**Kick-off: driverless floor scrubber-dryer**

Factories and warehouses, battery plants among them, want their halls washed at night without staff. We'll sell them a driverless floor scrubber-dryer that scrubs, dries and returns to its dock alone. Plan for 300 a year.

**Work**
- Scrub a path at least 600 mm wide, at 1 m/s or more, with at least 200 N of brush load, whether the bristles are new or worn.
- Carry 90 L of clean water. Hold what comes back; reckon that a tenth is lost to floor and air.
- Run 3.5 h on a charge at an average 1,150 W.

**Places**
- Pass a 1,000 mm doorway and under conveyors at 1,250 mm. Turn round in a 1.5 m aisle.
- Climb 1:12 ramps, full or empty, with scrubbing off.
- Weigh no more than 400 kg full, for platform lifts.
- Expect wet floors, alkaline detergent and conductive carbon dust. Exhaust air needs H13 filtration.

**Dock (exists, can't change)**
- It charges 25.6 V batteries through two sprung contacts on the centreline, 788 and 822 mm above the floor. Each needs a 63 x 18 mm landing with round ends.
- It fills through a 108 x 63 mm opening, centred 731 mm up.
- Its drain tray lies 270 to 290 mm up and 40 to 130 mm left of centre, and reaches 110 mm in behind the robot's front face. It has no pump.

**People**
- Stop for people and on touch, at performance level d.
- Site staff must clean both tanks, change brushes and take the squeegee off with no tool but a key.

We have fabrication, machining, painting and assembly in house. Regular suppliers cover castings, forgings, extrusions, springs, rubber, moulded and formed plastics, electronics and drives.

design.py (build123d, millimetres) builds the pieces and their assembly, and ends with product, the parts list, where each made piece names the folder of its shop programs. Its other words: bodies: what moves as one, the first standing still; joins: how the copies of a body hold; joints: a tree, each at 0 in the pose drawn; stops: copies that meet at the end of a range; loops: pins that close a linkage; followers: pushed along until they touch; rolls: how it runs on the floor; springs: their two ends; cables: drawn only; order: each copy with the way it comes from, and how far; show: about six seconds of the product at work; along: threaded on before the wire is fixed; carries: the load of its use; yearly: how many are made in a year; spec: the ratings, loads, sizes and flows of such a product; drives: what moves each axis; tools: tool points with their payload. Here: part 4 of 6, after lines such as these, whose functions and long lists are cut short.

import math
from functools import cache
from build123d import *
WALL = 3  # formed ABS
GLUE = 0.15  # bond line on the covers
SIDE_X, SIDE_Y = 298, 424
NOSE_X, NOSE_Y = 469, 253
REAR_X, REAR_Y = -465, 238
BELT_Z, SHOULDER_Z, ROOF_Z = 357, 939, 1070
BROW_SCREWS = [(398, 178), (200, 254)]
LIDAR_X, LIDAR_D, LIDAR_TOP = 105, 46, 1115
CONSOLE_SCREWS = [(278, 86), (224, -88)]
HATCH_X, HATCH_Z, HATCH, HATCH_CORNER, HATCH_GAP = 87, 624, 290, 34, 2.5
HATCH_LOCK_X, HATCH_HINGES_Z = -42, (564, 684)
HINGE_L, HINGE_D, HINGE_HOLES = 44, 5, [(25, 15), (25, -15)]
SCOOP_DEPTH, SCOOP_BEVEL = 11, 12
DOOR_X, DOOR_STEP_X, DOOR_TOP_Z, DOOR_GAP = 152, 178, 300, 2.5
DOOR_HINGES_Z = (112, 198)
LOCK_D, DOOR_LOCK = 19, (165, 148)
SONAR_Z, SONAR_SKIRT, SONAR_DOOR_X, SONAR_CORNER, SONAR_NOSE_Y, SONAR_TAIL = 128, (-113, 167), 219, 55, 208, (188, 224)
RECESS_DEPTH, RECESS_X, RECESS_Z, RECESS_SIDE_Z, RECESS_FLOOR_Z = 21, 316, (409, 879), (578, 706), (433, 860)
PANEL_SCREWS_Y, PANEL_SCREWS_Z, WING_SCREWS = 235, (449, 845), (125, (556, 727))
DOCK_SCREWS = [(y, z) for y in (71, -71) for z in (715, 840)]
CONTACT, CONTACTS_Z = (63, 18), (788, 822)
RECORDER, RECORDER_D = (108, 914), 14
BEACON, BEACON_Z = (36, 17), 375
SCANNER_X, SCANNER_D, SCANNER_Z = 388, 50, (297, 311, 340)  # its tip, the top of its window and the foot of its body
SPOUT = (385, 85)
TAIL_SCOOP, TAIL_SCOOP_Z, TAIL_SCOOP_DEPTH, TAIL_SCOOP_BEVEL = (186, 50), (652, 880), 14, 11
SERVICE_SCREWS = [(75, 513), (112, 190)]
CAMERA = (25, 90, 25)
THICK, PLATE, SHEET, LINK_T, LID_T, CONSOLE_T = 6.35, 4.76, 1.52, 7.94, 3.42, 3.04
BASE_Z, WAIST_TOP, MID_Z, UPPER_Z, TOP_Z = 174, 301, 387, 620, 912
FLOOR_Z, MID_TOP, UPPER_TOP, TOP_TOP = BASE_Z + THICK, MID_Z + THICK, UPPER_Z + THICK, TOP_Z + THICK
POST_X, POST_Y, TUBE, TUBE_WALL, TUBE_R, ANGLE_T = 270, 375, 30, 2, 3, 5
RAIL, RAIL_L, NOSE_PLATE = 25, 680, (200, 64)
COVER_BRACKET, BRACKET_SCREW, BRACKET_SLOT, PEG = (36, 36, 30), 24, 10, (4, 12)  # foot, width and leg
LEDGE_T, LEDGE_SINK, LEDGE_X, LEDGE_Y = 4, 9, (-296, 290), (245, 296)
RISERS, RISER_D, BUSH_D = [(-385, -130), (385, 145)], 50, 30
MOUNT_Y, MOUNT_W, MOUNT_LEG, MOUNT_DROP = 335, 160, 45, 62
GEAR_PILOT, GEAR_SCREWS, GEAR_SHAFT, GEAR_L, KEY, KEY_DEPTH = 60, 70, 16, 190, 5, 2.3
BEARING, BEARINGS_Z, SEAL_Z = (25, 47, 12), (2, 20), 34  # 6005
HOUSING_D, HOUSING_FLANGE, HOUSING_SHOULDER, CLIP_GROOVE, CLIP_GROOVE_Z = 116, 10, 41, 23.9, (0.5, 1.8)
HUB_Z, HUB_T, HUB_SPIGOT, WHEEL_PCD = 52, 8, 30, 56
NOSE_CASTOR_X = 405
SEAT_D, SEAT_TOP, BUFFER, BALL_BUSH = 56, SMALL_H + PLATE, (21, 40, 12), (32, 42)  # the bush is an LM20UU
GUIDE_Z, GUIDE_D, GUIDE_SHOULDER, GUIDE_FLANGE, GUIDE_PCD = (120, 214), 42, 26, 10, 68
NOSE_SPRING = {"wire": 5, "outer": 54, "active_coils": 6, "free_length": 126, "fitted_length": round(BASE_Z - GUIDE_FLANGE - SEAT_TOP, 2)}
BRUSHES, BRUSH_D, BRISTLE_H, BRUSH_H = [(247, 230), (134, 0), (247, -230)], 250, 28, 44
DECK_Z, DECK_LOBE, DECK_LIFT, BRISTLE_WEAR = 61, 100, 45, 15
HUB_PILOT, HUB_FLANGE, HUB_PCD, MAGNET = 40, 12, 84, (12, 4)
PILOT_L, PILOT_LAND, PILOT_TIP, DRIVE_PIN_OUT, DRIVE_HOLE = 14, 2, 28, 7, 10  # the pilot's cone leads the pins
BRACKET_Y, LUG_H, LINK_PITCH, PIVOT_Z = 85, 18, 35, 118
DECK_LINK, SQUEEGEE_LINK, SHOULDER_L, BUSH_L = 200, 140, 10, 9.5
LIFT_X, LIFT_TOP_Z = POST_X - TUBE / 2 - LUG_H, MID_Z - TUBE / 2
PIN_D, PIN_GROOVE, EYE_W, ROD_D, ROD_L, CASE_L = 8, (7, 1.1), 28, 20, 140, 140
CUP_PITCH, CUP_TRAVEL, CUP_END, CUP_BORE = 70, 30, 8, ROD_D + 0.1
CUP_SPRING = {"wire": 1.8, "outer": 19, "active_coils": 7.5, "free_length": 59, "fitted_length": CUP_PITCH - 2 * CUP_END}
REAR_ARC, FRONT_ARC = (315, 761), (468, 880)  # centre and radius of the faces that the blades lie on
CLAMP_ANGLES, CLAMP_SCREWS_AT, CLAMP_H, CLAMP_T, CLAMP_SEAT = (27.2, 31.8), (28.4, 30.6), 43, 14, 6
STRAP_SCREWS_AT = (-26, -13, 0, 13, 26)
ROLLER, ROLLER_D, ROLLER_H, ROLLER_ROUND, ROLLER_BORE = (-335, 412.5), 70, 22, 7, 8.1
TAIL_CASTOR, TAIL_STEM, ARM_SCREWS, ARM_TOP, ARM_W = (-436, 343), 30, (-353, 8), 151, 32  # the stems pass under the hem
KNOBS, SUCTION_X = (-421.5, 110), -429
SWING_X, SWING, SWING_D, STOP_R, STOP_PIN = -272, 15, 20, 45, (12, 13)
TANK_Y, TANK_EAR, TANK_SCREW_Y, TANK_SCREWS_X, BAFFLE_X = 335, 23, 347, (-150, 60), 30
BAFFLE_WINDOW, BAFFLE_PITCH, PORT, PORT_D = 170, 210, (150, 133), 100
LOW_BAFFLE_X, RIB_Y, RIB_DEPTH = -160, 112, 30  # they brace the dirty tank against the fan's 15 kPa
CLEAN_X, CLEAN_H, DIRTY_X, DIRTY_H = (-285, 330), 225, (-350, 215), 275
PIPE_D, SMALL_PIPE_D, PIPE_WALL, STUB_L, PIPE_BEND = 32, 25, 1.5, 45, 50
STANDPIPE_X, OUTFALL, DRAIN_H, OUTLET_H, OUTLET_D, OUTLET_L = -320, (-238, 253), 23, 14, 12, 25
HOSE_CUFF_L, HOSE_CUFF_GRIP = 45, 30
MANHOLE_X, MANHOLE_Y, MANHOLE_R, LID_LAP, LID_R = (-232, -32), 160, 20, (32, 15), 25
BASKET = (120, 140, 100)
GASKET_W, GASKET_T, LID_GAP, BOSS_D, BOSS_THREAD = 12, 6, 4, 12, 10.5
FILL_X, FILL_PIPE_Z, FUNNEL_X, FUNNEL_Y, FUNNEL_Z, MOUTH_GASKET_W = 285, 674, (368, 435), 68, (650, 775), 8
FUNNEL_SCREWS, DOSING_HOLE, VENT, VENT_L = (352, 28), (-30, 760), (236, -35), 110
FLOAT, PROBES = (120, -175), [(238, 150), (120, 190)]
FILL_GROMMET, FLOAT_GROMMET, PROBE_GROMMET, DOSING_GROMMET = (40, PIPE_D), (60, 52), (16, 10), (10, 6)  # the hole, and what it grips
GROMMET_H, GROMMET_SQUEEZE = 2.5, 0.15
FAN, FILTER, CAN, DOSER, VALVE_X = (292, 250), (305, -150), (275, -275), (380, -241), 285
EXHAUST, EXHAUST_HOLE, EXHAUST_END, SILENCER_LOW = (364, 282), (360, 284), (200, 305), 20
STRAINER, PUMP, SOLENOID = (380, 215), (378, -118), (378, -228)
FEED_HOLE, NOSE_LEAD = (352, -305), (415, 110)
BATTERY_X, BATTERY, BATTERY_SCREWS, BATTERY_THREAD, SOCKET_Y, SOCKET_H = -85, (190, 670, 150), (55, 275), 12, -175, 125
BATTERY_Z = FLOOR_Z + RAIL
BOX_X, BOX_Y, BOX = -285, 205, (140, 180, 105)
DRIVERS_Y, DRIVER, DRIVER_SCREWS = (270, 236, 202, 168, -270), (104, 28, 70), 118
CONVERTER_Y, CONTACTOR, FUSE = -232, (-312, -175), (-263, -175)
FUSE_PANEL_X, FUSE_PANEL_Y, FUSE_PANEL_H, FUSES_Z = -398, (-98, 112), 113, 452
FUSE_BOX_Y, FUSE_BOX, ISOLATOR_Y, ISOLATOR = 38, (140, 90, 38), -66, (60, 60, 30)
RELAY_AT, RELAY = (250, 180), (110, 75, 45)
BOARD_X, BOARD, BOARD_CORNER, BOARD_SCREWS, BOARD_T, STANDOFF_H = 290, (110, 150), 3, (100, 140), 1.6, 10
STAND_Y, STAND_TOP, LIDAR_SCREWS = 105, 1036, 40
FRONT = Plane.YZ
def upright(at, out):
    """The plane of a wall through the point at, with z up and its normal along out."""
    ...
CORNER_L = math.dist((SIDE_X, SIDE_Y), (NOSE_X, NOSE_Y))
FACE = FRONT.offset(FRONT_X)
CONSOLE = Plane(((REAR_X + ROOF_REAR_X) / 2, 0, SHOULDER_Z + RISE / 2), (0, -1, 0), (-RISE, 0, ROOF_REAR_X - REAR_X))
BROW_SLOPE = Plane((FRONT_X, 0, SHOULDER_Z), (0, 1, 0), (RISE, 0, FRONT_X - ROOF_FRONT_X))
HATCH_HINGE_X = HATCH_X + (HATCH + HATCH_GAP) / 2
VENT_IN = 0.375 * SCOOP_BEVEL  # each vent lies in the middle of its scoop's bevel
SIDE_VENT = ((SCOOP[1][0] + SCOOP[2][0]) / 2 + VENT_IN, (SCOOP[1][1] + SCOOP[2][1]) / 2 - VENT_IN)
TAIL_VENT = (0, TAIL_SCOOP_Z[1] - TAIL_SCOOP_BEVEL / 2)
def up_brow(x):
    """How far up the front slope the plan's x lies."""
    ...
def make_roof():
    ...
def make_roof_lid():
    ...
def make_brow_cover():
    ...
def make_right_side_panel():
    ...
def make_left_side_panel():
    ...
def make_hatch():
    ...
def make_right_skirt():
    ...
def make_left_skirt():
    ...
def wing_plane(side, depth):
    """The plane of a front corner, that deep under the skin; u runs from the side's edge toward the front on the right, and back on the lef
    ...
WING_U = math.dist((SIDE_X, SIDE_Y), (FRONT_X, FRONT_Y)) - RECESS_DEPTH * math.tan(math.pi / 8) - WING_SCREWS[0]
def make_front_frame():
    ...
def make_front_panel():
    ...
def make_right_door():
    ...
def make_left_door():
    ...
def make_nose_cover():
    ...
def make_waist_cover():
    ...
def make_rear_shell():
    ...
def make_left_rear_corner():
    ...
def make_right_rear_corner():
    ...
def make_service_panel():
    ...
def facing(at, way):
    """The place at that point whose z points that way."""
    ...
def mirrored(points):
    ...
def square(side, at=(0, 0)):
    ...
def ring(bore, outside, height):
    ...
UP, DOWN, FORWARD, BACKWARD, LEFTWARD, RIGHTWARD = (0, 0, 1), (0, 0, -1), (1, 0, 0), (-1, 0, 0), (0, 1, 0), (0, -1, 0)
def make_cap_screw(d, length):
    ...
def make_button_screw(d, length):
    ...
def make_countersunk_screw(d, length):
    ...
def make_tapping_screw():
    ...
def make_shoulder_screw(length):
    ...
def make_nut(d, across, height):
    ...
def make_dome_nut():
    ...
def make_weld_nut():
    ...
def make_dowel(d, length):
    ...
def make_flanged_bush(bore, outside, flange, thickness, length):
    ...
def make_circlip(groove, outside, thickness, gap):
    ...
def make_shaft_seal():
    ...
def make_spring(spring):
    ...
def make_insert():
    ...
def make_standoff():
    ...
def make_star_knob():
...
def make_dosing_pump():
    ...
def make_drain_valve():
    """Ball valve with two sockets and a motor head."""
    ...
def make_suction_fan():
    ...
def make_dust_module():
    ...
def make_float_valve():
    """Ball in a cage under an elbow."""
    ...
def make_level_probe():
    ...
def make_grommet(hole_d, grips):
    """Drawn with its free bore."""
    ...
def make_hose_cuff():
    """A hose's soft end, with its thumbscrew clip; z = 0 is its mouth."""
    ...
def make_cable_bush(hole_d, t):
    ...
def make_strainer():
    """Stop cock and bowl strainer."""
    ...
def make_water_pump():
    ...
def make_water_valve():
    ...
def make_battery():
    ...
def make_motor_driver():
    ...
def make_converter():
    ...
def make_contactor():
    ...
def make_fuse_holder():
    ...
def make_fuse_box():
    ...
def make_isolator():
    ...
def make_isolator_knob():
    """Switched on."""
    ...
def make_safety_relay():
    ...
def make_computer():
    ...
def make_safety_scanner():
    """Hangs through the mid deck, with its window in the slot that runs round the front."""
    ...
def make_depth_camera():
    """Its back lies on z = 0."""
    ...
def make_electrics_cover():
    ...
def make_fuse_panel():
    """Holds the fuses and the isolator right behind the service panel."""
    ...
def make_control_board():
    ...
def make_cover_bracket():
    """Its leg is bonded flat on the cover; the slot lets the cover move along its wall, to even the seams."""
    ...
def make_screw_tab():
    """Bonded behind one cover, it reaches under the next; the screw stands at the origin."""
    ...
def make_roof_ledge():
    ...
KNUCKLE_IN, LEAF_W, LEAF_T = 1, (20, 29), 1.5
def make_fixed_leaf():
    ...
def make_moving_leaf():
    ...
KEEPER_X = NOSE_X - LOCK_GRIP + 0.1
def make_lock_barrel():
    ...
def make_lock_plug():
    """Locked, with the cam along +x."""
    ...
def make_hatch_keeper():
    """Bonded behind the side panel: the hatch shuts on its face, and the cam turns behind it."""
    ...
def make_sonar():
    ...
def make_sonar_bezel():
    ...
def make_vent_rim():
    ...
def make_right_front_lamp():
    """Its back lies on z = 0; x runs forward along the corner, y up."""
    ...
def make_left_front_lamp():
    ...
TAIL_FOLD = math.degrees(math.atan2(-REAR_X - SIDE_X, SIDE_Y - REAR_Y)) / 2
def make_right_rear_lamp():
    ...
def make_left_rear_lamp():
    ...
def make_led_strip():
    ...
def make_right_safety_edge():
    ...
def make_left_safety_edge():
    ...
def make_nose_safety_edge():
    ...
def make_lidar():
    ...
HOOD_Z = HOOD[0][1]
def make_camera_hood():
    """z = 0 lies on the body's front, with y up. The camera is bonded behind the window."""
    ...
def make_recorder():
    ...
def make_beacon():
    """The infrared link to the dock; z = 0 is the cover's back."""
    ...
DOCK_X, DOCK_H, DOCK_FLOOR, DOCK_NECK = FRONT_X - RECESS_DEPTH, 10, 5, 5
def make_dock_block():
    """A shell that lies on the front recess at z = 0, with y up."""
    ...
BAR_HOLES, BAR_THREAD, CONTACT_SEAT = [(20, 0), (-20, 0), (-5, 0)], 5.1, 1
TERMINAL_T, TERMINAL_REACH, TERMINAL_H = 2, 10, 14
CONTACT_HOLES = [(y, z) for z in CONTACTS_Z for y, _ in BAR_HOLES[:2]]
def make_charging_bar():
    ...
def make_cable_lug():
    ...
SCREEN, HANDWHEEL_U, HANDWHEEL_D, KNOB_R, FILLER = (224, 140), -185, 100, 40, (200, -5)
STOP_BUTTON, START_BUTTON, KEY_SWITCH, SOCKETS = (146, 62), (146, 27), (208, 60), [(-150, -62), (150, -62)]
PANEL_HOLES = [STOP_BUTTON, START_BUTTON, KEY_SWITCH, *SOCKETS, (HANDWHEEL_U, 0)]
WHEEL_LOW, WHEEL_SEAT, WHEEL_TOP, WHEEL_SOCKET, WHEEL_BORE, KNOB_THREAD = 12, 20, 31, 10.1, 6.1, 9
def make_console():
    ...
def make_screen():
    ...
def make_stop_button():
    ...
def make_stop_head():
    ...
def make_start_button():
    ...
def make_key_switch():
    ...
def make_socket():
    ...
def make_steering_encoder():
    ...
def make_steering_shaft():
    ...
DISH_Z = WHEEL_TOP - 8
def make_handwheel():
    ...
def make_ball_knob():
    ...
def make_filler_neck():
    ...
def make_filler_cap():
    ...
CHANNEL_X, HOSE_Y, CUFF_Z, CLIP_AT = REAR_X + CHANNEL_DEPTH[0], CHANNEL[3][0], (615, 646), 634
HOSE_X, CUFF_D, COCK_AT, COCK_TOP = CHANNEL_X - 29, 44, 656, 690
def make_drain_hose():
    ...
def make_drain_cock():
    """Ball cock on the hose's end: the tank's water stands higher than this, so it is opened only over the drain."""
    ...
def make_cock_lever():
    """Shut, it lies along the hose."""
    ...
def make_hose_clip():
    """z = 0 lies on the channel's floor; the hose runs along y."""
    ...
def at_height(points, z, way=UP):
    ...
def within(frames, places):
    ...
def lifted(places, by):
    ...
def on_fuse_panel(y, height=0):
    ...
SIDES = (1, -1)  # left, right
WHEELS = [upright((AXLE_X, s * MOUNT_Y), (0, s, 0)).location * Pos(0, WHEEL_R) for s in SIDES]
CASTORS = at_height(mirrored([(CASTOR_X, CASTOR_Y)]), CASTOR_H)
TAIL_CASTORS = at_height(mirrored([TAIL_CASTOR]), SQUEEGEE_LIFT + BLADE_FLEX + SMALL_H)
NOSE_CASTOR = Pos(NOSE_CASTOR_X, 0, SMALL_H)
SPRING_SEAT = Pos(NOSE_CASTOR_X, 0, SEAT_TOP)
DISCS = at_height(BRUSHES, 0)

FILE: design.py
LINK_Y = BRACKET_Y + 1.2 + LINK_T / 2
DECK_LINKS = [Pos(DECK_PIVOT_X, s * LINK_Y, z) * Rot(0, -DECK_SLANT, 0) for s in SIDES for z in PIVOTS_Z]
SQUEEGEE_LINKS = [Pos(SQUEEGEE_PIVOT_X, s * LINK_Y, z) * Rot(0, SQUEEGEE_SLANT - 180, 0) for s in SIDES for z in PIVOTS_Z]
EYES = [(place * Pos(x, 0)).position for places, length in ((DECK_LINKS, DECK_LINK), (SQUEEGEE_LINKS, SQUEEGEE_LINK)) for place in places for x in (0, length)]
PIVOTS = [facing((eye.X, math.copysign(BRACKET_Y, eye.Y), eye.Z), (0, math.copysign(1, eye.Y), 0)) for eye in EYES]
ACTUATORS = [Pos(LIFT_X, 0, LIFT_TOP_Z), Pos(-LIFT_X, 0, LIFT_TOP_Z)]
CUPS = [Pos(LIFT_X, 0, DECK_PIN_Z), Pos(-LIFT_X, 0, SQUEEGEE_PIN_Z)]
LUGS = within([ACTUATORS[0] * Rot(0, -90, 0), ACTUATORS[1] * Rot(0, 90, 0), *CUPS], [Pos(0, s * (LUG_Y + PLATE / 2), -LUG_H) for s in SIDES])
LIFT_PINS = within(ACTUATORS + CUPS, [Plane((0, LUG_Y + PLATE, 0), FORWARD, LEFTWARD).location])
PROBE_PLACES = [Pos(*at, z) for at, z in zip(PROBES, (CLEAN_TOP, DIRTY_TOP))]
TANK_LID_Z = DIRTY_TOP + LID_GAP
PORTS = [facing((PORT[0], s * TANK_Y, MID_TOP + PORT[1]), (0, s, 0)) for s in SIDES]
KNOB_PLACES = at_height(mirrored([KNOBS]), CARRIER_Z + PLATE) + at_height(LID_HOLES, TANK_LID_Z + LID_T)
RIBS = [Pos(x, s * RIB_Y, UPPER_TOP) * Rot(0, 0, angle) for x, angle in ((DIRTY_X[0] + SHEET, 0), (DIRTY_X[1] - SHEET, 180)) for s in SIDES]
STUBS = [Pos(SUCTION_X, 0, CARRIER_Z), Pos(*DIRTY_DRAIN, UPPER_TOP + SHEET - STUB_L), facing((DIRTY_X[1] - SHEET, SPOUT[1], UPPER_TOP + DRAIN_H), FORWARD)]
CUFF_OVER = HOSE_CUFF_L - HOSE_CUFF_GRIP
CUFFS = [Pos(SUCTION_X, 0, CARRIER_Z + STUB_L - HOSE_CUFF_GRIP)] + [Plane((*at, UPPER_TOP + SHEET - STUB_L + HOSE_CUFF_GRIP), BACKWARD, DOWN).location for at in ((STANDPIPE_X, 0), DIRTY_DRAIN)]
CABLE_LUGS = [Plane((DOCK_X + DOCK_FLOOR, BAR_HOLES[2][0], z), LEFTWARD, BACKWARD).location for z in CONTACTS_Z]
CLAMPS = [radial(REAR_ARC, REAR_STRAP_R + SHEET, s * sum(CLAMP_ANGLES) / 2, BEAM_Z).location for s in SIDES]
HINGES = [Plane((x, s * (SIDE_Y - KNUCKLE_IN), z), way, (0, s, 0)).location for x, way, zs in ((HATCH_HINGE_X, BACKWARD, HATCH_HINGES_Z), (DOOR_X, FORWARD, DOOR_HINGES_Z)) for s in SIDES for z in zs]
LOCKS = [Plane((HATCH_LOCK_X, s * SIDE_Y, HATCH_Z), BACKWARD, (0, s, 0)).location for s in SIDES] + [Plane((NOSE_X, s * DOOR_LOCK[0], DOOR_LOCK[1]), (0, -s, 0), FORWARD).location for s in SIDES]
SONARS = [place.location * Pos(u, z) for s in SIDES for place, u, z in (
    (upright((SONAR_SKIRT[0], s * SIDE_Y), (0, s, 0)), 0, SONAR_SKIRT[1]),
    (upright((SONAR_DOOR_X, s * SIDE_Y), (0, s, 0)), 0, SONAR_Z),
    (wing_plane(s, 0), s * (SONAR_CORNER - CORNER_L), SONAR_Z),
    (upright((NOSE_X, s * SONAR_NOSE_Y), FORWARD), 0, SONAR_Z),
    (upright((REAR_X, s * SONAR_TAIL[0]), BACKWARD), 0, SONAR_TAIL[1]))]
FRONT_LAMPS = [wing_plane(s, 0).location for s in SIDES]
VENT_RIMS = [Plane((SIDE_VENT[0], s * (SIDE_Y - SCOOP_DEPTH / 2), SIDE_VENT[1]), (1, 0, 1), (SCOOP_DEPTH, s * 4 * VENT_IN, -SCOOP_DEPTH)).location for s in SIDES]
VENT_RIMS += [Plane((REAR_X + TAIL_SCOOP_DEPTH / 2, *TAIL_VENT), LEFTWARD, (-TAIL_SCOOP_BEVEL, 0, -TAIL_SCOOP_DEPTH)).location]
REAR_LAMPS = [upright((REAR_X, s * REAR_Y), tuple(Vector(BACKWARD).rotate(Axis.Z, -s * TAIL_FOLD))).location for s in SIDES]
LED_STRIPS = [place * Pos(-s * 155, 926) for s, place in zip(SIDES, FRONT_LAMPS)] + [place * Rot(0, -s * TAIL_FOLD, 0) * Pos(-s * 70, 914) for s, place in zip(SIDES, REAR_LAMPS)]
TABS = [Plane((REAR_X + WALL + GLUE, s * y, z), way, BACKWARD).location for s in SIDES for (y, z), way in zip(SERVICE_SCREWS, (UP, (0, s, 0)))]
TABS += [BROW_SLOPE.location * Pos(s * BROW_SCREWS[0][1], up_brow(BROW_SCREWS[0][0]), -WALL - GLUE) * Rot(0, 0, -90) for s in SIDES]

PANEL_INSERTS = [facing((DOCK_X, s * PANEL_SCREWS_Y, z), FORWARD) for s in SIDES for z in PANEL_SCREWS_Z] + [wing_plane(s, RECESS_DEPTH).location * Pos(-s * WING_U, z) for s in SIDES for z in WING_SCREWS[1]]
CONSOLE_INSERTS = [CONSOLE.location * Pos(s * u, v) for u, v in CONSOLE_SCREWS for s in SIDES]
HOSE_CLIP = upright((CHANNEL_X, HOSE_Y), BACKWARD).location * Pos(0, CLIP_AT)
COCK_LEVER = upright((HOSE_X - CUFF_D / 2 - 1, HOSE_Y), BACKWARD).location * Pos(0, COCK_AT)
INSERTS = [*TABS, *PANEL_INSERTS, *CONSOLE_INSERTS, HOSE_CLIP]
DESK = CONSOLE.offset(CONSOLE_T).location
HANDWHEEL = DESK * Pos(HANDWHEEL_U, 0)
STANDING_BRACKETS = [place for cover, places in COVER_BRACKETS.items() for place in places if cover == "Waist cover" or place.position.Z < FLOOR_Z + 1]
BRACKET_PLACES = [place if any(place is own for own in STANDING_BRACKETS) else place * Pos(0, 0, SHEET) * Rot(180, 0, 0) for place in BRACKETS]

# Screws, by what they hold
HELD_BRACKETS = [place for place in BRACKETS if abs(place.position.Z - MID_TOP) > 1]
SCREWS = {
    "Housing screw": within(WHEELS, at_height(square(GEAR_SCREWS), HOUSING_FLANGE)),
    "Wheel screw": within(WHEELS, at_height(WHEEL_HOLES, HUB_Z + 8)),
    "Castor screw": within(CASTORS, at_height(CASTOR_HOLES, -2.5, DOWN)),
    "Guide screw": within([Pos(NOSE_CASTOR_X, 0)], at_height(GUIDE_HOLES, BASE_Z - GUIDE_FLANGE, DOWN)),
    "Plunger screw": [Pos(NOSE_CASTOR_X, 0, PLUNGER_TOP + 2)],
    "Motor screw": at_height(MOTOR_HOLES, DECK_TOP + 8),
    "Hub screw": at_height(BRUSHES, HUB_LOW - 1.5, DOWN),
    "Pivot screw": PIVOTS,
    "Swing screw": [Pos(SWING_X, 0, HANGER_Z + THICK)],
    "Clamp screw": [radial(REAR_ARC, REAR_STRAP_R + SHEET + CLAMP_SEAT, a, CLAMP_Z).location for a in REAR_SCREWS_AT],
    "Strap screw": [radial(FRONT_ARC, FRONT_STRAP_R - SHEET, a, CLAMP_Z, -1).location for a in STRAP_SCREWS_AT],
    "Arm screw": at_height(ARM_HOLES, CARRIER_Z + PLATE),
    "Roller screw": at_height(mirrored([ROLLER]), CARRIER_Z),
    "Battery screw": at_height(BATTERY_HOLES, BASE_Z, DOWN),
    "Driver screw": at_height(DRIVER_HOLES + POWER_HOLES, FLOOR_Z + 3),
    "Box screw": at_height(BOX_HOLES, FLOOR_Z + SHEET),
    "Fuse screw": [facing((FUSE_PANEL_X + SHEET, y, z), FORWARD) for y, z in FUSE_UNIT_HOLES] + at_height(FUSE_PANEL_HOLES, MID_TOP + SHEET),
    "Slot screw": at_height(SLOT_HOLES, WAIST_TOP - PLATE - SHEET, DOWN),
    "Post screw": at_height(POST_HOLES, FLOOR_Z + THICK),
    "Bracket screw": within(HELD_BRACKETS, [Pos(BRACKET_SCREW, 0, SHEET)]),
    "Pump screw": at_height(WATER_HOLES + SCANNER_HOLES, MID_TOP + 3),
    "Tank screw": at_height(TANK_HOLES, MID_TOP + SHEET) + at_height(TANK_HOLES, UPPER_TOP + SHEET),
    "Shelf screw": at_height(SHELF_HOLES, UPPER_TOP),
    "Fan screw": at_height(UNIT_HOLES[:2], UPPER_TOP + 4) + at_height(UNIT_HOLES[2:], UPPER_TOP + 3),
    "Holder screw": at_height(HOLDER_HOLES, UPPER_TOP + SHEET) + at_height(CAMERA_HOLES, TOP_TOP + SHEET),
    "Top screw": at_height(POST_HOLES, TOP_TOP),
    "Bow screw": at_height(BOW_HOLES, TOP_TOP + PLATE),
    "Computer screw": at_height(COMPUTER_HOLES + RELAY_HOLES, TOP_TOP + 3),
    "Stand screw": at_height(STAND_HOLES, TOP_TOP + PLATE),
    "Lidar screw": at_height(mirrored([(LIDAR_X, LIDAR_SCREWS)]), STAND_TOP + 3),
    "Board screw": within([Pos(BOARD_X, 0)], at_height(BOARD_HOLES, TOP_TOP + STANDOFF_H + BOARD_T)),
    "Camera screw": within([Pos(0, 0, TOP_TOP) * DOWN_VIEW], at_height(LENS_HOLES, -SHEET, DOWN)),
    "Ledge screw": at_height(LEDGE_HOLES, LEDGE_Z + LEDGE_T),
    "Brow screw": at_height(mirrored(BROW_SCREWS[1:]), ROOF_Z),
    "Cover screw": lifted(TABS, WALL + GLUE) + lifted(PANEL_INSERTS, WALL) + lifted(CONSOLE_INSERTS, CONSOLE_T) + lifted([HOSE_CLIP], 3.5),
    "Dock screw": [facing((DOCK_X - WALL, y, z), BACKWARD) for y, z in DOCK_SCREWS],
    "Hinge screw": within(HINGES[:4], at_height(HINGE_HOLES, KNUCKLE_IN)),
    "Contact screw": [facing((DOCK_X + CONTACT_SEAT, y, z), BACKWARD) for y, z in CONTACT_HOLES],
    "Terminal screw": lifted(CABLE_LUGS, TERMINAL_T),
}

if __name__ == "__main__":
    cap = {size: make_cap_screw(*size) for size in ((3, 6), (4, 8), (4, 10), (4, 12), (4, 16), (5, 10), (5, 12), (6, 14), (6, 16), (6, 25), (8, 16), (8, 40))}
    button = {size: make_button_screw(*size) for size in ((2.5, 5), (4, 6), (4, 8), (4, 10), (4, 12), (5, 8))}
    wheel_mount, castor_bracket, keel, post, post_foot, post_cap = make_wheel_mount(), make_castor_bracket(), make_keel(), make_post(), make_post_foot(), make_post_cap()
    cross_rail, side_rail, roof_bow, lug, hatch = make_cross_rail(), make_side_rail(), make_roof_bow(), make_lug(), make_hatch()
    housing, axle, gearmotor, drive_shaft, centre, tyre = make_bearing_housing(), make_axle(), make_drive_gearmotor(), make_drive_shaft(), make_wheel_centre(), make_tyre()
    inner_ring, outer_ring, seal, circlip = ring(BEARING[0], 32, BEARING[2]), ring(32, *BEARING[1:]), make_shaft_seal(), make_circlip(CLIP_GROOVE, 30, 1.2, 4.2)
    castor_plate, castor_fork_, castor_wheel_ = make_castor_plate(), make_castor_fork(), make_castor_wheel()
    tail_stem, tail_fork, tail_wheel, castor_arm, stem_nut = make_tail_castor_stem(), make_tail_castor_fork(), make_tail_castor_wheel(), make_castor_arm(), make_nut(10, 16, 8.4)
    brush_motor, brush_shaft, hub, brush_block, bristles, nozzle = make_brush_gearmotor(), make_brush_shaft(), make_brush_hub(), make_brush_block(), make_bristles(), make_nozzle()
    brush_ring, magnet, drive_pin, hub_washer = make_brush_ring(), make_dowel(*MAGNET), make_drive_pin(), ring(5.3, 20, 1.5)
    deck_link, squeegee_link, bush, pivot_screw = make_deck_link(), make_squeegee_link(), make_flanged_bush(8, 10, 15, 1, BUSH_L), make_shoulder_screw(SHOULDER_L)
    case, rod, cup, cup_spring, cup_pin = make_actuator_case(), make_actuator_rod(), make_spring_cup(), make_spring(CUP_SPRING), make_dowel(PIN_D, EYE_W)
    clevis_pin, e_clip, clamp, roller, roller_screw, star_knob = make_clevis_pin(), make_circlip(7, 14, 0.9, 5.8), make_strap_clamp(), make_roller(), make_shoulder_screw(25), make_star_knob()
    stub, lid_boss, probe, driver, box, standoff, camera = make_hose_stub(), make_lid_boss(), make_level_probe(), make_motor_driver(), make_electrics_cover(), make_standoff(), make_depth_camera()
    cover_bracket, peg, tab, insert, ledge_screw, dock_screw = make_cover_bracket(), make_dowel(*PEG), make_screw_tab(), make_insert(), make_countersunk_screw(4, 10), make_tapping_screw()
    fixed_leaf, moving_leaf, barrel, plug, lock_nut, keeper = make_fixed_leaf(), make_moving_leaf(), make_lock_barrel(), make_lock_plug(), make_nut(LOCK_D, 22, 3), make_hatch_keeper()
    sonar, bezel, led_strip, bar, socket, panel_nut = make_sonar(), make_sonar_bezel(), make_led_strip(), make_charging_bar(), make_socket(), make_nut(16, 19, 3)
    probe_grommet, riser_bush, hose_bush = make_grommet(*PROBE_GROMMET), make_cable_bush(RISER_D, THICK), make_cable_bush(BUSH_D, THICK)
    guide_bush, weld_nut = make_ball_bush(), make_weld_nut()
    wing, rib, cuff, cable_lug = make_waist_wing(), make_tank_rib(), make_hose_cuff(), make_cable_lug()
    side_beam, battery_rail, port_neck, port_cap, vent_rim = make_side_beam(), make_battery_rail(), make_port_neck(), make_port_cap(), make_vent_rim()
    assembly = Compound(children=[
        Pos(0, 0, BASE_Z) * make_base_plate(),  # Base plate-1
        *[Pos(0, s * (BRACKET_Y - THICK / 2)) * keel for s in SIDES],  # Keel
        *[place * wheel_mount for place in WHEELS],  # Wheel mount
        *[Pos(0, s * (MOUNT_Y + THICK / 2)) * side_beam for s in SIDES],  # Side beam
        *[Pos(BATTERY_X + s * BATTERY_SCREWS[0], RAIL_L / 2, FLOOR_Z + RAIL / 2) * Rot(90, 0, 0) * battery_rail for s in SIDES],  # Battery rail
        *[place * castor_bracket for place in CASTORS],  # Castor bracket
        *[place * weld_nut for place in within(CASTORS, at_height(CASTOR_HOLES, PLATE))],  # Weld nut
        Pos(KEEPER_X, 0) * make_door_keeper(),  # Door keeper-1
        Pos(KEEPER_X + LINK_T, 0) * make_nose_plate(),  # Nose plate-1
        *[place * post for place in at_height(POSTS, FLOOR_Z + THICK)],  # Post
        *[place * post_foot for place in at_height(POSTS, FLOOR_Z)],  # Post foot
        *[place * post_cap for place in at_height(POSTS, TOP_Z - THICK)],  # Post cap
        *[Pos(s * POST_X, CROSS_RAIL_L / 2, MID_Z - TUBE / 2) * Rot(90, 0, 0) * cross_rail for s in SIDES],  # Cross rail
        *[Rot(0, 0, angle) * Pos(0, POST_Y + TUBE / 2, UPPER_Z) * Rot(180, 0, 0) * side_rail for angle in (0, 180)],  # Side rail
        Pos(0, 0, WAIST_TOP - PLATE) * make_waist_plate(),  # Waist plate-1
        *[place * wing for place in (Pos(0, 0, WAIST_TOP - PLATE), Pos(0, 0, WAIST_TOP) * Rot(180, 0, 0))],  # Waist wing
        Pos(0, 0, MID_Z) * make_mid_deck(),  # Mid deck-1
        Pos(0, 0, UPPER_Z) * make_upper_deck(),  # Upper deck-1
        Pos(0, 0, TOP_Z) * make_top_plate(),  # Top plate-1
        *[Pos(0, s * BOW_Y, TOP_TOP) * roof_bow for s in SIDES],  # Roof bow
        Pos(LIDAR_X, 0, TOP_TOP) * make_lidar_stand(),  # Lidar stand-1
        Pos(0, 0, TOP_TOP) * make_camera_bracket(),  # Camera bracket-1
        make_slot_floor(),  # Slot floor-1
        *[place * housing for place in WHEELS],  # Bearing housing
        *[place * axle for place in WHEELS],  # Axle
        *[place * inner_ring for place in within(WHEELS, [Pos(0, 0, z) for z in BEARINGS_Z])],  # Inner ring
        *[place * outer_ring for place in within(WHEELS, [Pos(0, 0, z) for z in BEARINGS_Z])],  # Outer ring
        *[place * seal for place in lifted(WHEELS, SEAL_Z)],  # Shaft seal
        *[place * circlip for place in lifted(WHEELS, CLIP_Z)],  # Circlip
        *[place * gearmotor for place in WHEELS],  # Drive gearmotor
        *[place * drive_shaft for place in WHEELS],  # Drive shaft
        *[place * centre for place in WHEELS],  # Wheel centre
        *[place * tyre for place in WHEELS],  # Tyre
        *[place * castor_plate for place in CASTORS],  # Castor plate
        *[place * castor_fork_ for place in CASTORS],  # Castor fork
        *[place * castor_wheel_ for place in CASTORS],  # Castor wheel
        NOSE_CASTOR * make_nose_castor_stem(),  # Nose castor stem-1
        NOSE_CASTOR * make_nose_castor_body(),  # Nose castor body-1
        NOSE_CASTOR * make_nose_castor_wheels(),  # Nose castor wheels-1
        NOSE_CASTOR * make_spring_seat(),  # Spring seat-1
        SPRING_SEAT * make_plunger(),  # Plunger-1
        SPRING_SEAT * ring(*BUFFER),  # Buffer-1
        SPRING_SEAT * make_spring(NOSE_SPRING),  # Castor spring-1
        Pos(NOSE_CASTOR_X, 0, GUIDE_Z[0]) * make_plunger_guide(),  # Plunger guide-1
        *[Pos(NOSE_CASTOR_X, 0, z) * guide_bush for z in (GUIDE_Z[0], GUIDE_Z[1] - BALL_BUSH[1])],  # Guide bush
        Pos(NOSE_CASTOR_X, 0, PLUNGER_TOP) * ring(8.4, 40, 2),  # Plunger washer-1
        Pos(0, 0, DECK_Z) * make_deck_plate(),  # Deck plate-1
        Pos(LIFT_X, 0, DECK_TOP) * make_deck_bracket(),  # Deck bracket-1
        *[place * brush_motor for place in lifted(DISCS, DECK_TOP)],  # Brush gearmotor
        *[place * brush_shaft for place in lifted(DISCS, DECK_TOP)],  # Brush shaft
        *[place * hub for place in DISCS],  # Brush hub
        *[place * magnet for place in within(DISCS, at_height(MAGNET_HOLES, BRUSH_H))],  # Magnet
        *[place * drive_pin for place in within(DISCS, at_height(PIN_HOLES, BRUSH_H - DRIVE_PIN_OUT))],  # Drive pin
        *[place * hub_washer for place in lifted(DISCS, HUB_LOW - 1.5)],  # Hub washer
        *[place * brush_block for place in DISCS],  # Brush block
        *[place * brush_ring for place in DISCS],  # Brush ring
        *[place * bristles for place in DISCS],  # Bristles
        *[place * nozzle for place in at_height(NOZZLES, DECK_TOP)],  # Nozzle
        *[place * deck_link for place in DECK_LINKS],  # Deck link
        *[place * squeegee_link for place in SQUEEGEE_LINKS],  # Squeegee link
        *[place * Pos(0, 0, 1.2) * Rot(180, 0, 0) * bush for place in PIVOTS],  # Link bush
        *[place * lug for place in LUGS],  # Lug
        *[place * case for place in ACTUATORS],  # Actuator case
        *[place * rod for place in lifted(CUPS, CUP_PITCH)],  # Actuator rod
        *[place * cup for place in CUPS],  # Spring cup
        *[place * cup_spring for place in lifted(CUPS, CUP_END)],  # Cup spring
        *[place * Pos(0, EYE_W / 2, CUP_PITCH) * Rot(90, 0, 0) * cup_pin for place in CUPS],  # Cup pin
        *[place * clevis_pin for place in LIFT_PINS],  # Clevis pin
        *[place * e_clip for place in lifted(LIFT_PINS, -PIN_GRIP - 1)],  # E-clip
        Pos(-LIFT_X, 0, HANGER_Z) * make_squeegee_hanger(),  # Squeegee hanger-1
        Pos(SWING_X, 0, HANGER_Z) * make_swing_pin(),  # Swing pin-1
        Pos(SWING_X, 0, CARRIER_Z) * Rot(180, 0, 0) * make_flanged_bush(SWING_D, SWING_D + 3, 30, 1.5, 6),  # Swing bush-1
        Pos(SWING_X, 0, CARRIER_Z + PLATE) * ring(SWING_D + 0.2, 42, 1),  # Thrust washer-1
        Pos(0, 0, CARRIER_Z) * make_carrier(),  # Carrier-1
        Pos(SWING_X - STOP_R, 0, CARRIER_Z) * make_stop_pin(),  # Stop pin-1
        Pos(0, 0, BEAM_Z) * make_squeegee_beam(),  # Squeegee beam-1
        Pos(0, 0, BEAM_Z) * make_rear_wall(),  # Rear wall-1
        Pos(0, 0, BEAM_Z) * make_front_wall(),  # Front wall-1
        Pos(0, 0, BEAM_Z) * make_rear_blade(),  # Rear blade-1
        Pos(0, 0, BEAM_Z) * make_front_blade(),  # Front blade-1
        Pos(0, 0, BEAM_Z) * make_rear_strap(),  # Rear strap-1
        Pos(0, 0, BEAM_Z) * make_front_strap(),  # Front strap-1
        *[place * clamp for place in CLAMPS],  # Strap clamp
        *[place * roller for place in lifted(SCREWS["Roller screw"], 0.2)],  # Roller
        *[Pos(0, s * TAIL_CASTOR[1], CARRIER_Z) * castor_arm for s in SIDES],  # Castor arm
        *[place * tail_stem for place in TAIL_CASTORS],  # Tail castor stem
        *[place * tail_fork for place in TAIL_CASTORS],  # Tail castor fork
        *[place * tail_wheel for place in TAIL_CASTORS],  # Tail castor wheel
        *[Pos(x, y, z) * stem_nut for x, y in mirrored([TAIL_CASTOR]) for z in (ARM_TOP - PLATE - 8.4, ARM_TOP)],  # Stem nut
        *[place * star_knob for place in KNOB_PLACES],  # Star knob
        *[place * stub for place in STUBS],  # Hose stub
        *[place * cuff for place in CUFFS],  # Hose cuff
        Pos(0, 0, MID_TOP) * make_clean_trough(),  # Clean trough-1
        Pos(0, 0, MID_TOP) * make_clean_hood(),  # Clean hood-1
        Pos(BAFFLE_X, 0, MID_TOP) * make_clean_baffle(),  # Clean baffle-1
        *[place * port_neck for place in PORTS],  # Port neck
        *[place * port_cap for place in PORTS],  # Port cap
        facing((CLEAN_X[1] - SHEET, STRAINER[1], MID_TOP + OUTLET_H), FORWARD) * make_outlet_stub(),  # Outlet stub-1
        Pos(*VENT, CLEAN_TOP - SHEET) * make_vent_pipe(),  # Vent pipe-1
        Pos(FILL_X, 0, CLEAN_TOP) * make_grommet(*FILL_GROMMET),  # Fill grommet-1
        Pos(*FLOAT, DIRTY_TOP) * make_grommet(*FLOAT_GROMMET),  # Float grommet-1
        *[place * probe_grommet for place in PROBE_PLACES],  # Probe grommet
        facing((FUNNEL_X[0], *DOSING_HOLE), BACKWARD) * make_grommet(*DOSING_GROMMET),  # Dosing grommet-1
        *[place * riser_bush for place in at_height(RISERS[1:], UPPER_TOP) + at_height(TOP_RISERS, TOP_TOP) + at_height([EXHAUST_END], FLOOR_Z) + at_height([*RISERS, EXHAUST_HOLE], MID_TOP)],  # Riser bush
        *[place * hose_bush for place in at_height(TOP_BUSHES, TOP_TOP) + at_height([NOSE_LEAD], FLOOR_Z) + at_height([FEED_HOLE], MID_TOP)],  # Hose bush
        Pos(FILL_X, 0, FILL_PIPE_Z) * make_fill_pipe(),  # Fill pipe-1
        make_funnel(),  # Funnel-1
        make_funnel_mouth(),  # Funnel mouth-1
        FRONT.offset(DOCK_X - WALL - GASKET_T).location * make_mouth_gasket(),  # Mouth gasket-1
        Pos(0, 0, UPPER_TOP) * make_funnel_stand(),  # Funnel stand-1
        Pos(0, 0, UPPER_TOP) * make_dirty_trough(),  # Dirty trough-1
        Pos(0, 0, UPPER_TOP) * make_dirty_hood(),  # Dirty hood-1
        Pos(BAFFLE_X, 0, UPPER_TOP) * make_dirty_baffle(),  # Dirty baffle-1
        Pos(LOW_BAFFLE_X, 0, UPPER_TOP) * make_low_baffle(),  # Low baffle-1
        *[place * rib for place in RIBS],  # Tank rib
        Pos(STANDPIPE_X, 0, UPPER_TOP) * make_suction_pipe(),  # Suction pipe-1
        *[place * lid_boss for place in at_height(LID_HOLES, DIRTY_TOP)],  # Lid boss
        Pos(0, 0, DIRTY_TOP) * make_lid_gasket(),  # Lid gasket-1
        Pos(0, 0, TANK_LID_Z) * make_tank_lid(),  # Tank lid-1
        Pos(sum(MANHOLE_X) / 2, 0, TANK_LID_Z + LID_T) * make_lid_handle(),  # Lid handle-1
        Pos(MANHOLE_X[0] + 4 + BASKET[0] / 2, 0, TANK_LID_Z - BASKET[2]) * make_basket(),  # Basket-1
        Pos(*FLOAT, DIRTY_TOP + GROMMET_H) * make_float_valve(),  # Float valve-1
        *[place * probe for place in lifted(PROBE_PLACES, GROMMET_H)],  # Level probe
        Pos(VALVE_X, SPOUT[1], UPPER_TOP) * make_drain_valve(),  # Drain valve-1
        Pos(*SPOUT, UPPER_TOP + DRAIN_H) * make_spout(),  # Spout-1
        Pos(*FAN, UPPER_TOP) * make_suction_fan(),  # Suction fan-1

        Pos(*FILTER, UPPER_TOP) * make_dust_module(),  # Dust module-1
        Pos(*CAN, UPPER_TOP) * make_can_holder(),  # Can holder-1
        Pos(*CAN, UPPER_TOP + SHEET) * make_detergent_can(),  # Detergent can-1
        Pos(*DOSER, UPPER_TOP) * make_dosing_pump(),  # Dosing pump-1
        Pos(*STRAINER, MID_TOP) * make_strainer(),  # Strainer-1
        Pos(*PUMP, MID_TOP) * make_water_pump(),  # Water pump-1
        Pos(*SOLENOID, MID_TOP) * make_water_valve(),  # Water valve-1
        make_drain_hose(),  # Drain hose-1
        Pos(HOSE_X, HOSE_Y, CUFF_Z[1]) * make_drain_cock(),  # Drain cock-1
        COCK_LEVER * make_cock_lever(),  # Cock lever-1
        HOSE_CLIP * make_hose_clip(),  # Hose clip-1
        Pos(BATTERY_X, 0, BATTERY_Z) * make_battery(),  # Battery-1
        *[Pos(BOX_X, y, FLOOR_Z) * driver for y in DRIVERS_Y],  # Motor driver
        Pos(BOX_X, CONVERTER_Y, FLOOR_Z) * make_converter(),  # Converter-1
        Pos(*CONTACTOR, FLOOR_Z) * make_contactor(),  # Contactor-1
        Pos(*FUSE, FLOOR_Z) * make_fuse_holder(),  # Fuse holder-1
        Pos(0, 0, MID_TOP) * make_fuse_panel(),  # Fuse panel-1
        on_fuse_panel(FUSE_BOX_Y) * make_fuse_box(),  # Fuse box-1
        on_fuse_panel(ISOLATOR_Y) * make_isolator(),  # Isolator-1
        on_fuse_panel(ISOLATOR_Y, ISOLATOR[2]) * make_isolator_knob(),  # Isolator knob-1
        Pos(*RELAY_AT, TOP_TOP) * make_safety_relay(),  # Safety relay-1
        *[Pos(BOX_X, s * BOX_Y, FLOOR_Z) * box for s in SIDES],  # Electrics cover
        Pos(LIDAR_X, 0, TOP_TOP) * make_computer(),  # Computer-1
        Pos(BOARD_X, 0, TOP_TOP + STANDOFF_H) * make_control_board(),  # Control board-1
        *[Pos(BOARD_X + u, v, TOP_TOP) * standoff for u, v in BOARD_HOLES],  # Standoff
        Pos(LIDAR_X, 0, STAND_TOP) * make_lidar(),  # Lidar-1
        Pos(SCANNER_X, 0, MID_TOP) * make_safety_scanner(),  # Safety scanner-1
        *[place * camera for place in (FRONT.location * Pos(0, HOOD_Z, NOSE_X - 4 - CAMERA[0]), Pos(0, 0, TOP_TOP) * DOWN_VIEW)],  # Depth camera
        FACE.location * Pos(RECORDER) * make_recorder(),  # Recorder-1
        FACE.location * Pos(0, BEACON_Z, -WALL) * make_beacon(),  # Beacon-1
        make_roof(),  # Roof-1
        make_roof_lid(),  # Roof lid-1
        make_brow_cover(),  # Brow cover-1
        make_left_side_panel(),  # Left side panel-1
        make_right_side_panel(),  # Right side panel-1
        *[place * hatch for place in (Pos(0, 0, 2 * HATCH_Z) * Rot(180, 0, 0), Pos())],  # Hatch
        make_left_skirt(),  # Left skirt-1
        make_right_skirt(),  # Right skirt-1
        make_front_frame(),  # Front frame-1
        make_front_panel(),  # Front panel-1
        make_left_door(),  # Left door-1
        make_right_door(),  # Right door-1
        make_nose_cover(),  # Nose cover-1
        make_waist_cover(),  # Waist cover-1
        make_rear_shell(),  # Rear shell-1
        make_left_rear_corner(),  # Left rear corner-1
        make_right_rear_corner(),  # Right rear corner-1
        make_service_panel(),  # Service panel-1
        Pos(0, 0, LEDGE_Z) * make_roof_ledge(),  # Roof ledge-1
        *[place * cover_bracket for place in BRACKET_PLACES],  # Cover bracket
        *[place * peg for place in at_height(bracket_holes(MID_TOP), MID_Z)],  # Peg
        *[place * tab for place in TABS],  # Screw tab
        *[place * insert for place in INSERTS],  # Insert
        *[place * fixed_leaf for place in HINGES],  # Fixed leaf
        *[place * moving_leaf for place in HINGES],  # Moving leaf
        *[place * barrel for place in LOCKS],  # Lock barrel
        *[place * plug for place in LOCKS],  # Lock plug
        *[place * lock_nut for place in lifted(LOCKS, -WALL - 3)],  # Lock nut
        *[place * keeper for place in LOCKS[:2]],  # Hatch keeper
        *[place * sonar for place in SONARS],  # Sonar
        *[place * bezel for place in lifted(SONARS, GLUE)],  # Sonar bezel
        *[place * vent_rim for place in lifted(VENT_RIMS, GLUE)],  # Vent rim
        FRONT_LAMPS[0] * Pos(0, 0, GLUE) * make_left_front_lamp(),  # Left front lamp-1
        FRONT_LAMPS[1] * Pos(0, 0, GLUE) * make_right_front_lamp(),  # Right front lamp-1
        REAR_LAMPS[0] * Pos(0, 0, GLUE) * make_left_rear_lamp(),  # Left rear lamp-1
        REAR_LAMPS[1] * Pos(0, 0, GLUE) * make_right_rear_lamp(),  # Right rear lamp-1
        *[place * led_strip for place in LED_STRIPS],  # LED strip
        make_left_safety_edge(),  # Left safety edge-1
        make_right_safety_edge(),  # Right safety edge-1
        make_nose_safety_edge(),  # Nose safety edge-1
        FACE.location * make_camera_hood(),  # Camera hood-1
        FRONT.offset(DOCK_X).location * make_dock_block(),  # Dock block-1
        *[FRONT.location * Pos(0, z, DOCK_X + DOCK_FLOOR) * bar for z in CONTACTS_Z],  # Charging bar
        *[place * cable_lug for place in CABLE_LUGS],  # Cable lug
        DESK * make_console(),  # Console-1
        DESK * make_screen(),  # Screen-1
        DESK * Pos(STOP_BUTTON) * make_stop_button(),  # Stop button-1
        DESK * Pos(STOP_BUTTON) * make_stop_head(),  # Stop head-1
        DESK * Pos(START_BUTTON) * make_start_button(),  # Start button-1
        DESK * Pos(KEY_SWITCH) * make_key_switch(),  # Key switch-1
        *[DESK * Pos(at) * socket for at in SOCKETS],  # Socket
        *[DESK * Pos(*at, -CONSOLE_T - 3) * panel_nut for at in PANEL_HOLES],  # Panel nut
        HANDWHEEL * make_steering_encoder(),  # Steering encoder-1
        HANDWHEEL * make_steering_shaft(),  # Steering shaft-1
        HANDWHEEL * make_handwheel(),  # Handwheel-1
        HANDWHEEL * Pos(0, 0, DISH_Z) * make_dome_nut(),  # Dome nut-1
        HANDWHEEL * Pos(0, KNOB_R, WHEEL_TOP) * make_ball_knob(),  # Ball knob-1
        DESK * Pos(FILLER) * make_filler_neck(),  # Filler neck-1
        DESK * Pos(FILLER) * make_filler_cap(),  # Filler cap-1
        *[place * cap[6, 25] for place in SCREWS["Housing screw"]],  # Housing screw
        *[place * cap[6, 16] for place in SCREWS["Wheel screw"]],  # Wheel screw
        *[place * cap[8, 16] for place in SCREWS["Castor screw"]],  # Castor screw
        *[place * cap[6, 16] for place in SCREWS["Guide screw"]],  # Guide screw
        *[place * cap[8, 16] for place in SCREWS["Plunger screw"]],  # Plunger screw
        *[place * cap[6, 14] for place in SCREWS["Motor screw"]],  # Motor screw
        *[place * cap[5, 12] for place in SCREWS["Hub screw"]],  # Hub screw
        *[place * pivot_screw for place in SCREWS["Pivot screw"]],  # Pivot screw
        *[place * cap[8, 16] for place in SCREWS["Swing screw"]],  # Swing screw
        *[place * cap[4, 16] for place in SCREWS["Clamp screw"]],  # Clamp screw
        *[place * button[4, 10] for place in SCREWS["Strap screw"]],  # Strap screw
        *[place * cap[5, 10] for place in SCREWS["Arm screw"]],  # Arm screw
        *[place * roller_screw for place in SCREWS["Roller screw"]],  # Roller screw
        *[place * cap[8, 40] for place in SCREWS["Battery screw"]],  # Battery screw
        *[place * cap[4, 10] for place in SCREWS["Driver screw"]],  # Driver screw
        *[place * button[5, 8] for place in SCREWS["Box screw"]],  # Box screw
        *[place * cap[4, 8] for place in SCREWS["Fuse screw"]],  # Fuse screw
        *[place * button[4, 6] for place in SCREWS["Slot screw"]],  # Slot screw
        *[place * cap[6, 14] for place in SCREWS["Post screw"]],  # Post screw
        *[place * cap[4, 8] for place in SCREWS["Bracket screw"]],  # Bracket screw
        *[place * cap[4, 8] for place in SCREWS["Pump screw"]],  # Pump screw
        *[place * cap[4, 8] for place in SCREWS["Tank screw"]],  # Tank screw
        *[place * cap[5, 12] for place in SCREWS["Shelf screw"]],  # Shelf screw
        *[place * cap[4, 10] for place in SCREWS["Fan screw"]],  # Fan screw
        *[place * cap[4, 8] for place in SCREWS["Holder screw"]],  # Holder screw
        *[place * cap[6, 14] for place in SCREWS["Top screw"]],  # Top screw
        *[place * cap[4, 12] for place in SCREWS["Bow screw"]],  # Bow screw
        *[place * cap[4, 10] for place in SCREWS["Computer screw"]],  # Computer screw
        *[place * cap[4, 12] for place in SCREWS["Stand screw"]],  # Stand screw
        *[place * cap[4, 8] for place in SCREWS["Lidar screw"]],  # Lidar screw
        *[place * cap[3, 6] for place in SCREWS["Board screw"]],  # Board screw
        *[place * cap[3, 6] for place in SCREWS["Camera screw"]],  # Camera screw
        *[place * ledge_screw for place in SCREWS["Ledge screw"]],  # Ledge screw
        *[place * button[4, 12] for place in SCREWS["Brow screw"]],  # Brow screw
        *[place * button[4, 8] for place in SCREWS["Cover screw"]],  # Cover screw
        *[place * dock_screw for place in SCREWS["Dock screw"]],  # Dock screw
        *[place * button[2.5, 5] for place in SCREWS["Hinge screw"]],  # Hinge screw
        *[place * button[4, 8] for place in SCREWS["Contact screw"]],  # Contact screw
        *[place * button[4, 6] for place in SCREWS["Terminal screw"]],  # Terminal screw
    ])


# ---------------------------------------------------------------- the product
def names(piece, *numbers):
    return [f"{piece}-{n}" for n in numbers]


def first(piece, count, start=1):
    return names(piece, *range(start, start + count))


def share(piece, each, k):
    """The copies of a piece that belong to the k-th of several like units."""
    return first(piece, each, each * (k - 1) + 1)


def joined(kind, one, others):
    return [[other, one, kind] for other in others]


def made(material, finish, *pieces, **more):
    return {piece: {"folder": piece.lower().replace(" ", "_"), "material": material, "finish": finish, **more} for piece in pieces}


def bought(name, *parts):
    """A bought unit, from the name, finish, grams and threads of each of its parts."""
    return {piece: {"bought": name, "finish": finish, "grams": grams, **({"threads": threads} if threads else {})} for piece, finish, grams, *threads in parts}


def standard(name, *pieces, **more):
    return {piece: {"bought": name, **more} for piece in pieces}


def thread(male, d, pitch, z0, z1, at=(0, 0)):
    return {"male": male, "d": d, "pitch": pitch, "from": [*at, z0], "to": [*at, z1]}


def axis_of(place):
    return [round(v, 6) + 0.0 for v in Plane(place).z_dir]


def point_of(place):
    return [round(v, 3) + 0.0 for v in place.position]


def joint(name, kind, on, place, way=None, **more):
    """Each body is named after the joint that moves it."""
    return {"name": name, "type": kind, "on": on, "moves": name, "at": point_of(place), "axis": list(way or axis_of(place)), **more}


def put(copies, way=UP, travel=400):
    return {"put": [copies] if isinstance(copies, str) else list(copies), "from": list(way), "travel": travel}


def led(copies, *moves):
    return {"put": [copies] if isinstance(copies, str) else list(copies), "path": [list(move) for move in moves]}


def start(*copies):
    return {"put": list(copies)}


def group(name, *steps):
    return {"group": name, "steps": list(steps)}


def along_axes(piece, places, numbers=None, travel=30, sign=1):
    """Puts copies in along their own axes, those of one direction together."""
    ways = {}
    for n in numbers or range(1, len(places) + 1):
        ways.setdefault(tuple(sign * v + 0.0 for v in axis_of(places[n - 1])), []).append(f"{piece}-{n}")
    return [put(copies, way, travel) for way, copies in ways.items()]


def drive_in(piece, numbers=None, travel=30):
    return along_axes(piece, SCREWS[piece], numbers, travel)


def bracket_numbers(cover):
    return [k for k, place in enumerate(BRACKETS, 1) if any(place is own for own in COVER_BRACKETS[cover])]


def bond_brackets(cover):
    return [put(f"Cover bracket-{n}", [round(v, 6) for v in Plane(BRACKETS[n - 1]).x_dir], 40) for n in bracket_numbers(cover)]


def screw_brackets(cover):
    return drive_in("Bracket screw", [k for k, place in enumerate(HELD_BRACKETS, 1) if any(place is own for own in COVER_BRACKETS[cover])], 240)


def bond_sonars(*numbers):
    return along_axes("Sonar", SONARS, numbers) + along_axes("Sonar bezel", SONARS, numbers)


def fit_lock(k):
    out, back = axis_of(LOCKS[k - 1]), [-v for v in axis_of(LOCKS[k - 1])]
    return [put(f"Lock barrel-{k}", out, 30), put(f"Lock nut-{k}", back, 30), put(f"Lock plug-{k}", back, 30)]


def bond_hinges(numbers, way):
    return [put([f"Fixed leaf-{n}", f"Moving leaf-{n}"], way, 12) for n in numbers]


def side_order(k, hand, s):
    """The covers of one side, each built up aside."""
    inward = (0, -s, 0)
    skirt, corner, panel = f"{hand} skirt", f"{hand} rear corner", f"{hand} side panel"
    return [
        group(f"{hand} door", start(f"{hand} door-1"), *bond_sonars(5 * k - 3, 5 * k - 2, 5 * k - 1), *fit_lock(k + 2), put(f"{hand} safety edge-1", (1, s, 0), 40)),
        group(skirt, start(f"{skirt}-1"), *bond_brackets(skirt), *bond_sonars(5 * k - 4), put(f"@{hand} door", FORWARD, 60), *bond_hinges((2 * k + 3, 2 * k + 4), inward)),
        group(corner, start(f"{corner}-1"), *bond_brackets(corner), *bond_sonars(5 * k), put(f"Screw tab-{2 * k}", FORWARD, 20), put(f"Insert-{2 * k}", BACKWARD, 20)),
        group(f"{hand} hatch", start(f"Hatch-{k}"), *fit_lock(k)),
        group(panel, start(f"{panel}-1"), *bond_brackets(panel), put(f"@{hand} hatch", inward, 40), *bond_hinges((2 * k - 1, 2 * k), inward), *drive_in("Hinge screw", range(4 * k - 3, 4 * k + 1)),
              put(f"Hatch keeper-{k}", BACKWARD, 60), *along_axes("Vent rim", VENT_RIMS, [k])),
    ]


def wheel_order(k, s):
    out, inward = (0, s, 0), (0, -s, 0)
    return [
        group(f"hub {k}", start(f"Bearing housing-{k}"), put([f"Inner ring-{2 * k}", f"Outer ring-{2 * k}"], out, 40), put(f"Shaft seal-{k}", out, 30), put(f"Axle-{k}", out, 60),
              put([f"Inner ring-{2 * k - 1}", f"Outer ring-{2 * k - 1}"], inward, 30), put(f"Circlip-{k}", inward, 20)),
        led([f"Drive gearmotor-{k}", f"Drive shaft-{k}"], (0, -34 * s, 0), (0, 0, -250)),
        put(f"@hub {k}", out, 120),
        *drive_in("Housing screw", range(4 * k - 3, 4 * k + 1)),
        put([f"Wheel centre-{k}", f"Tyre-{k}"], out, 120),
        *drive_in("Wheel screw", range(6 * k - 5, 6 * k + 1)),
    ]


def hang_links(*numbers):
    return [step for k in numbers for step in (put(f"@{LINK_BODIES[k - 1]}", axis_of(PIVOTS[2 * k - 1]), 30), *drive_in("Pivot screw", [2 * k]))]


def lift_order(k, s):
    """An actuator goes in through the mid deck, and sideways into its lugs."""
    return [
        group(f"lift {k}", start(f"Spring cup-{k}"), put(f"Cup spring-{k}", UP, 80), put([f"Actuator case-{k}", f"Actuator rod-{k}"], UP, 60), put(f"Cup pin-{k}", LEFTWARD, 40)),
        led(f"@lift {k}", (-35 * s, 0, 0), (0, 0, 900)),
        led(names("Clevis pin", k, k + 2), (0, 48, 0), (-35 * s, 0, 0), (0, 0, 900)),
        put(names("E-clip", k, k + 2), axis_of(LIFT_PINS[0] * Rot(-90, 0, 0)), 16),
    ]


def run(d, finish, *points):
    """A cable or hose along straight runs with round bends; a point that moves ends in its body's name."""
    spots = [Vector(point[:3]) for point in points]
    legs = [b - a for a, b in zip(spots, spots[1:])]
    wants = [0, *(4 * d * math.tan(math.radians(a.get_angle(b)) / 2) for a, b in zip(legs, legs[1:])), 0]
    fits = [min(1, (leg.length - 1) / (a + b or 1)) for leg, a, b in zip(legs, wants, wants[1:])]
    stations = [(0, spots[0], legs[0])]
    for k in range(1, len(legs)):
        back = wants[k] * min(fits[k - 1], fits[k])
        stations += [(k, spots[k] - legs[k - 1].normalized() * back, legs[k - 1]), (k, spots[k] + legs[k].normalized() * back, legs[k])]
    stations.append((-1, spots[-1], legs[-1]))
    return {"d": d, "finish": finish, "through": [[(*points[k][3:], "frame")[0], [round(v, 1) for v in at], [round(v, 4) for v in way.normalized()]] for k, at, way in stations]}


def flipped(s, *points):
    return [(x, s * y, *rest) for x, y, *rest in points]


def on_desk(at, depth):
    return tuple((DESK * Pos(*at, -depth)).position)


def from_plug(at, z):
    return [(BOARD_X + at[0], at[1], BOARD_TOP), (BOARD_X + at[0], at[1], z)]
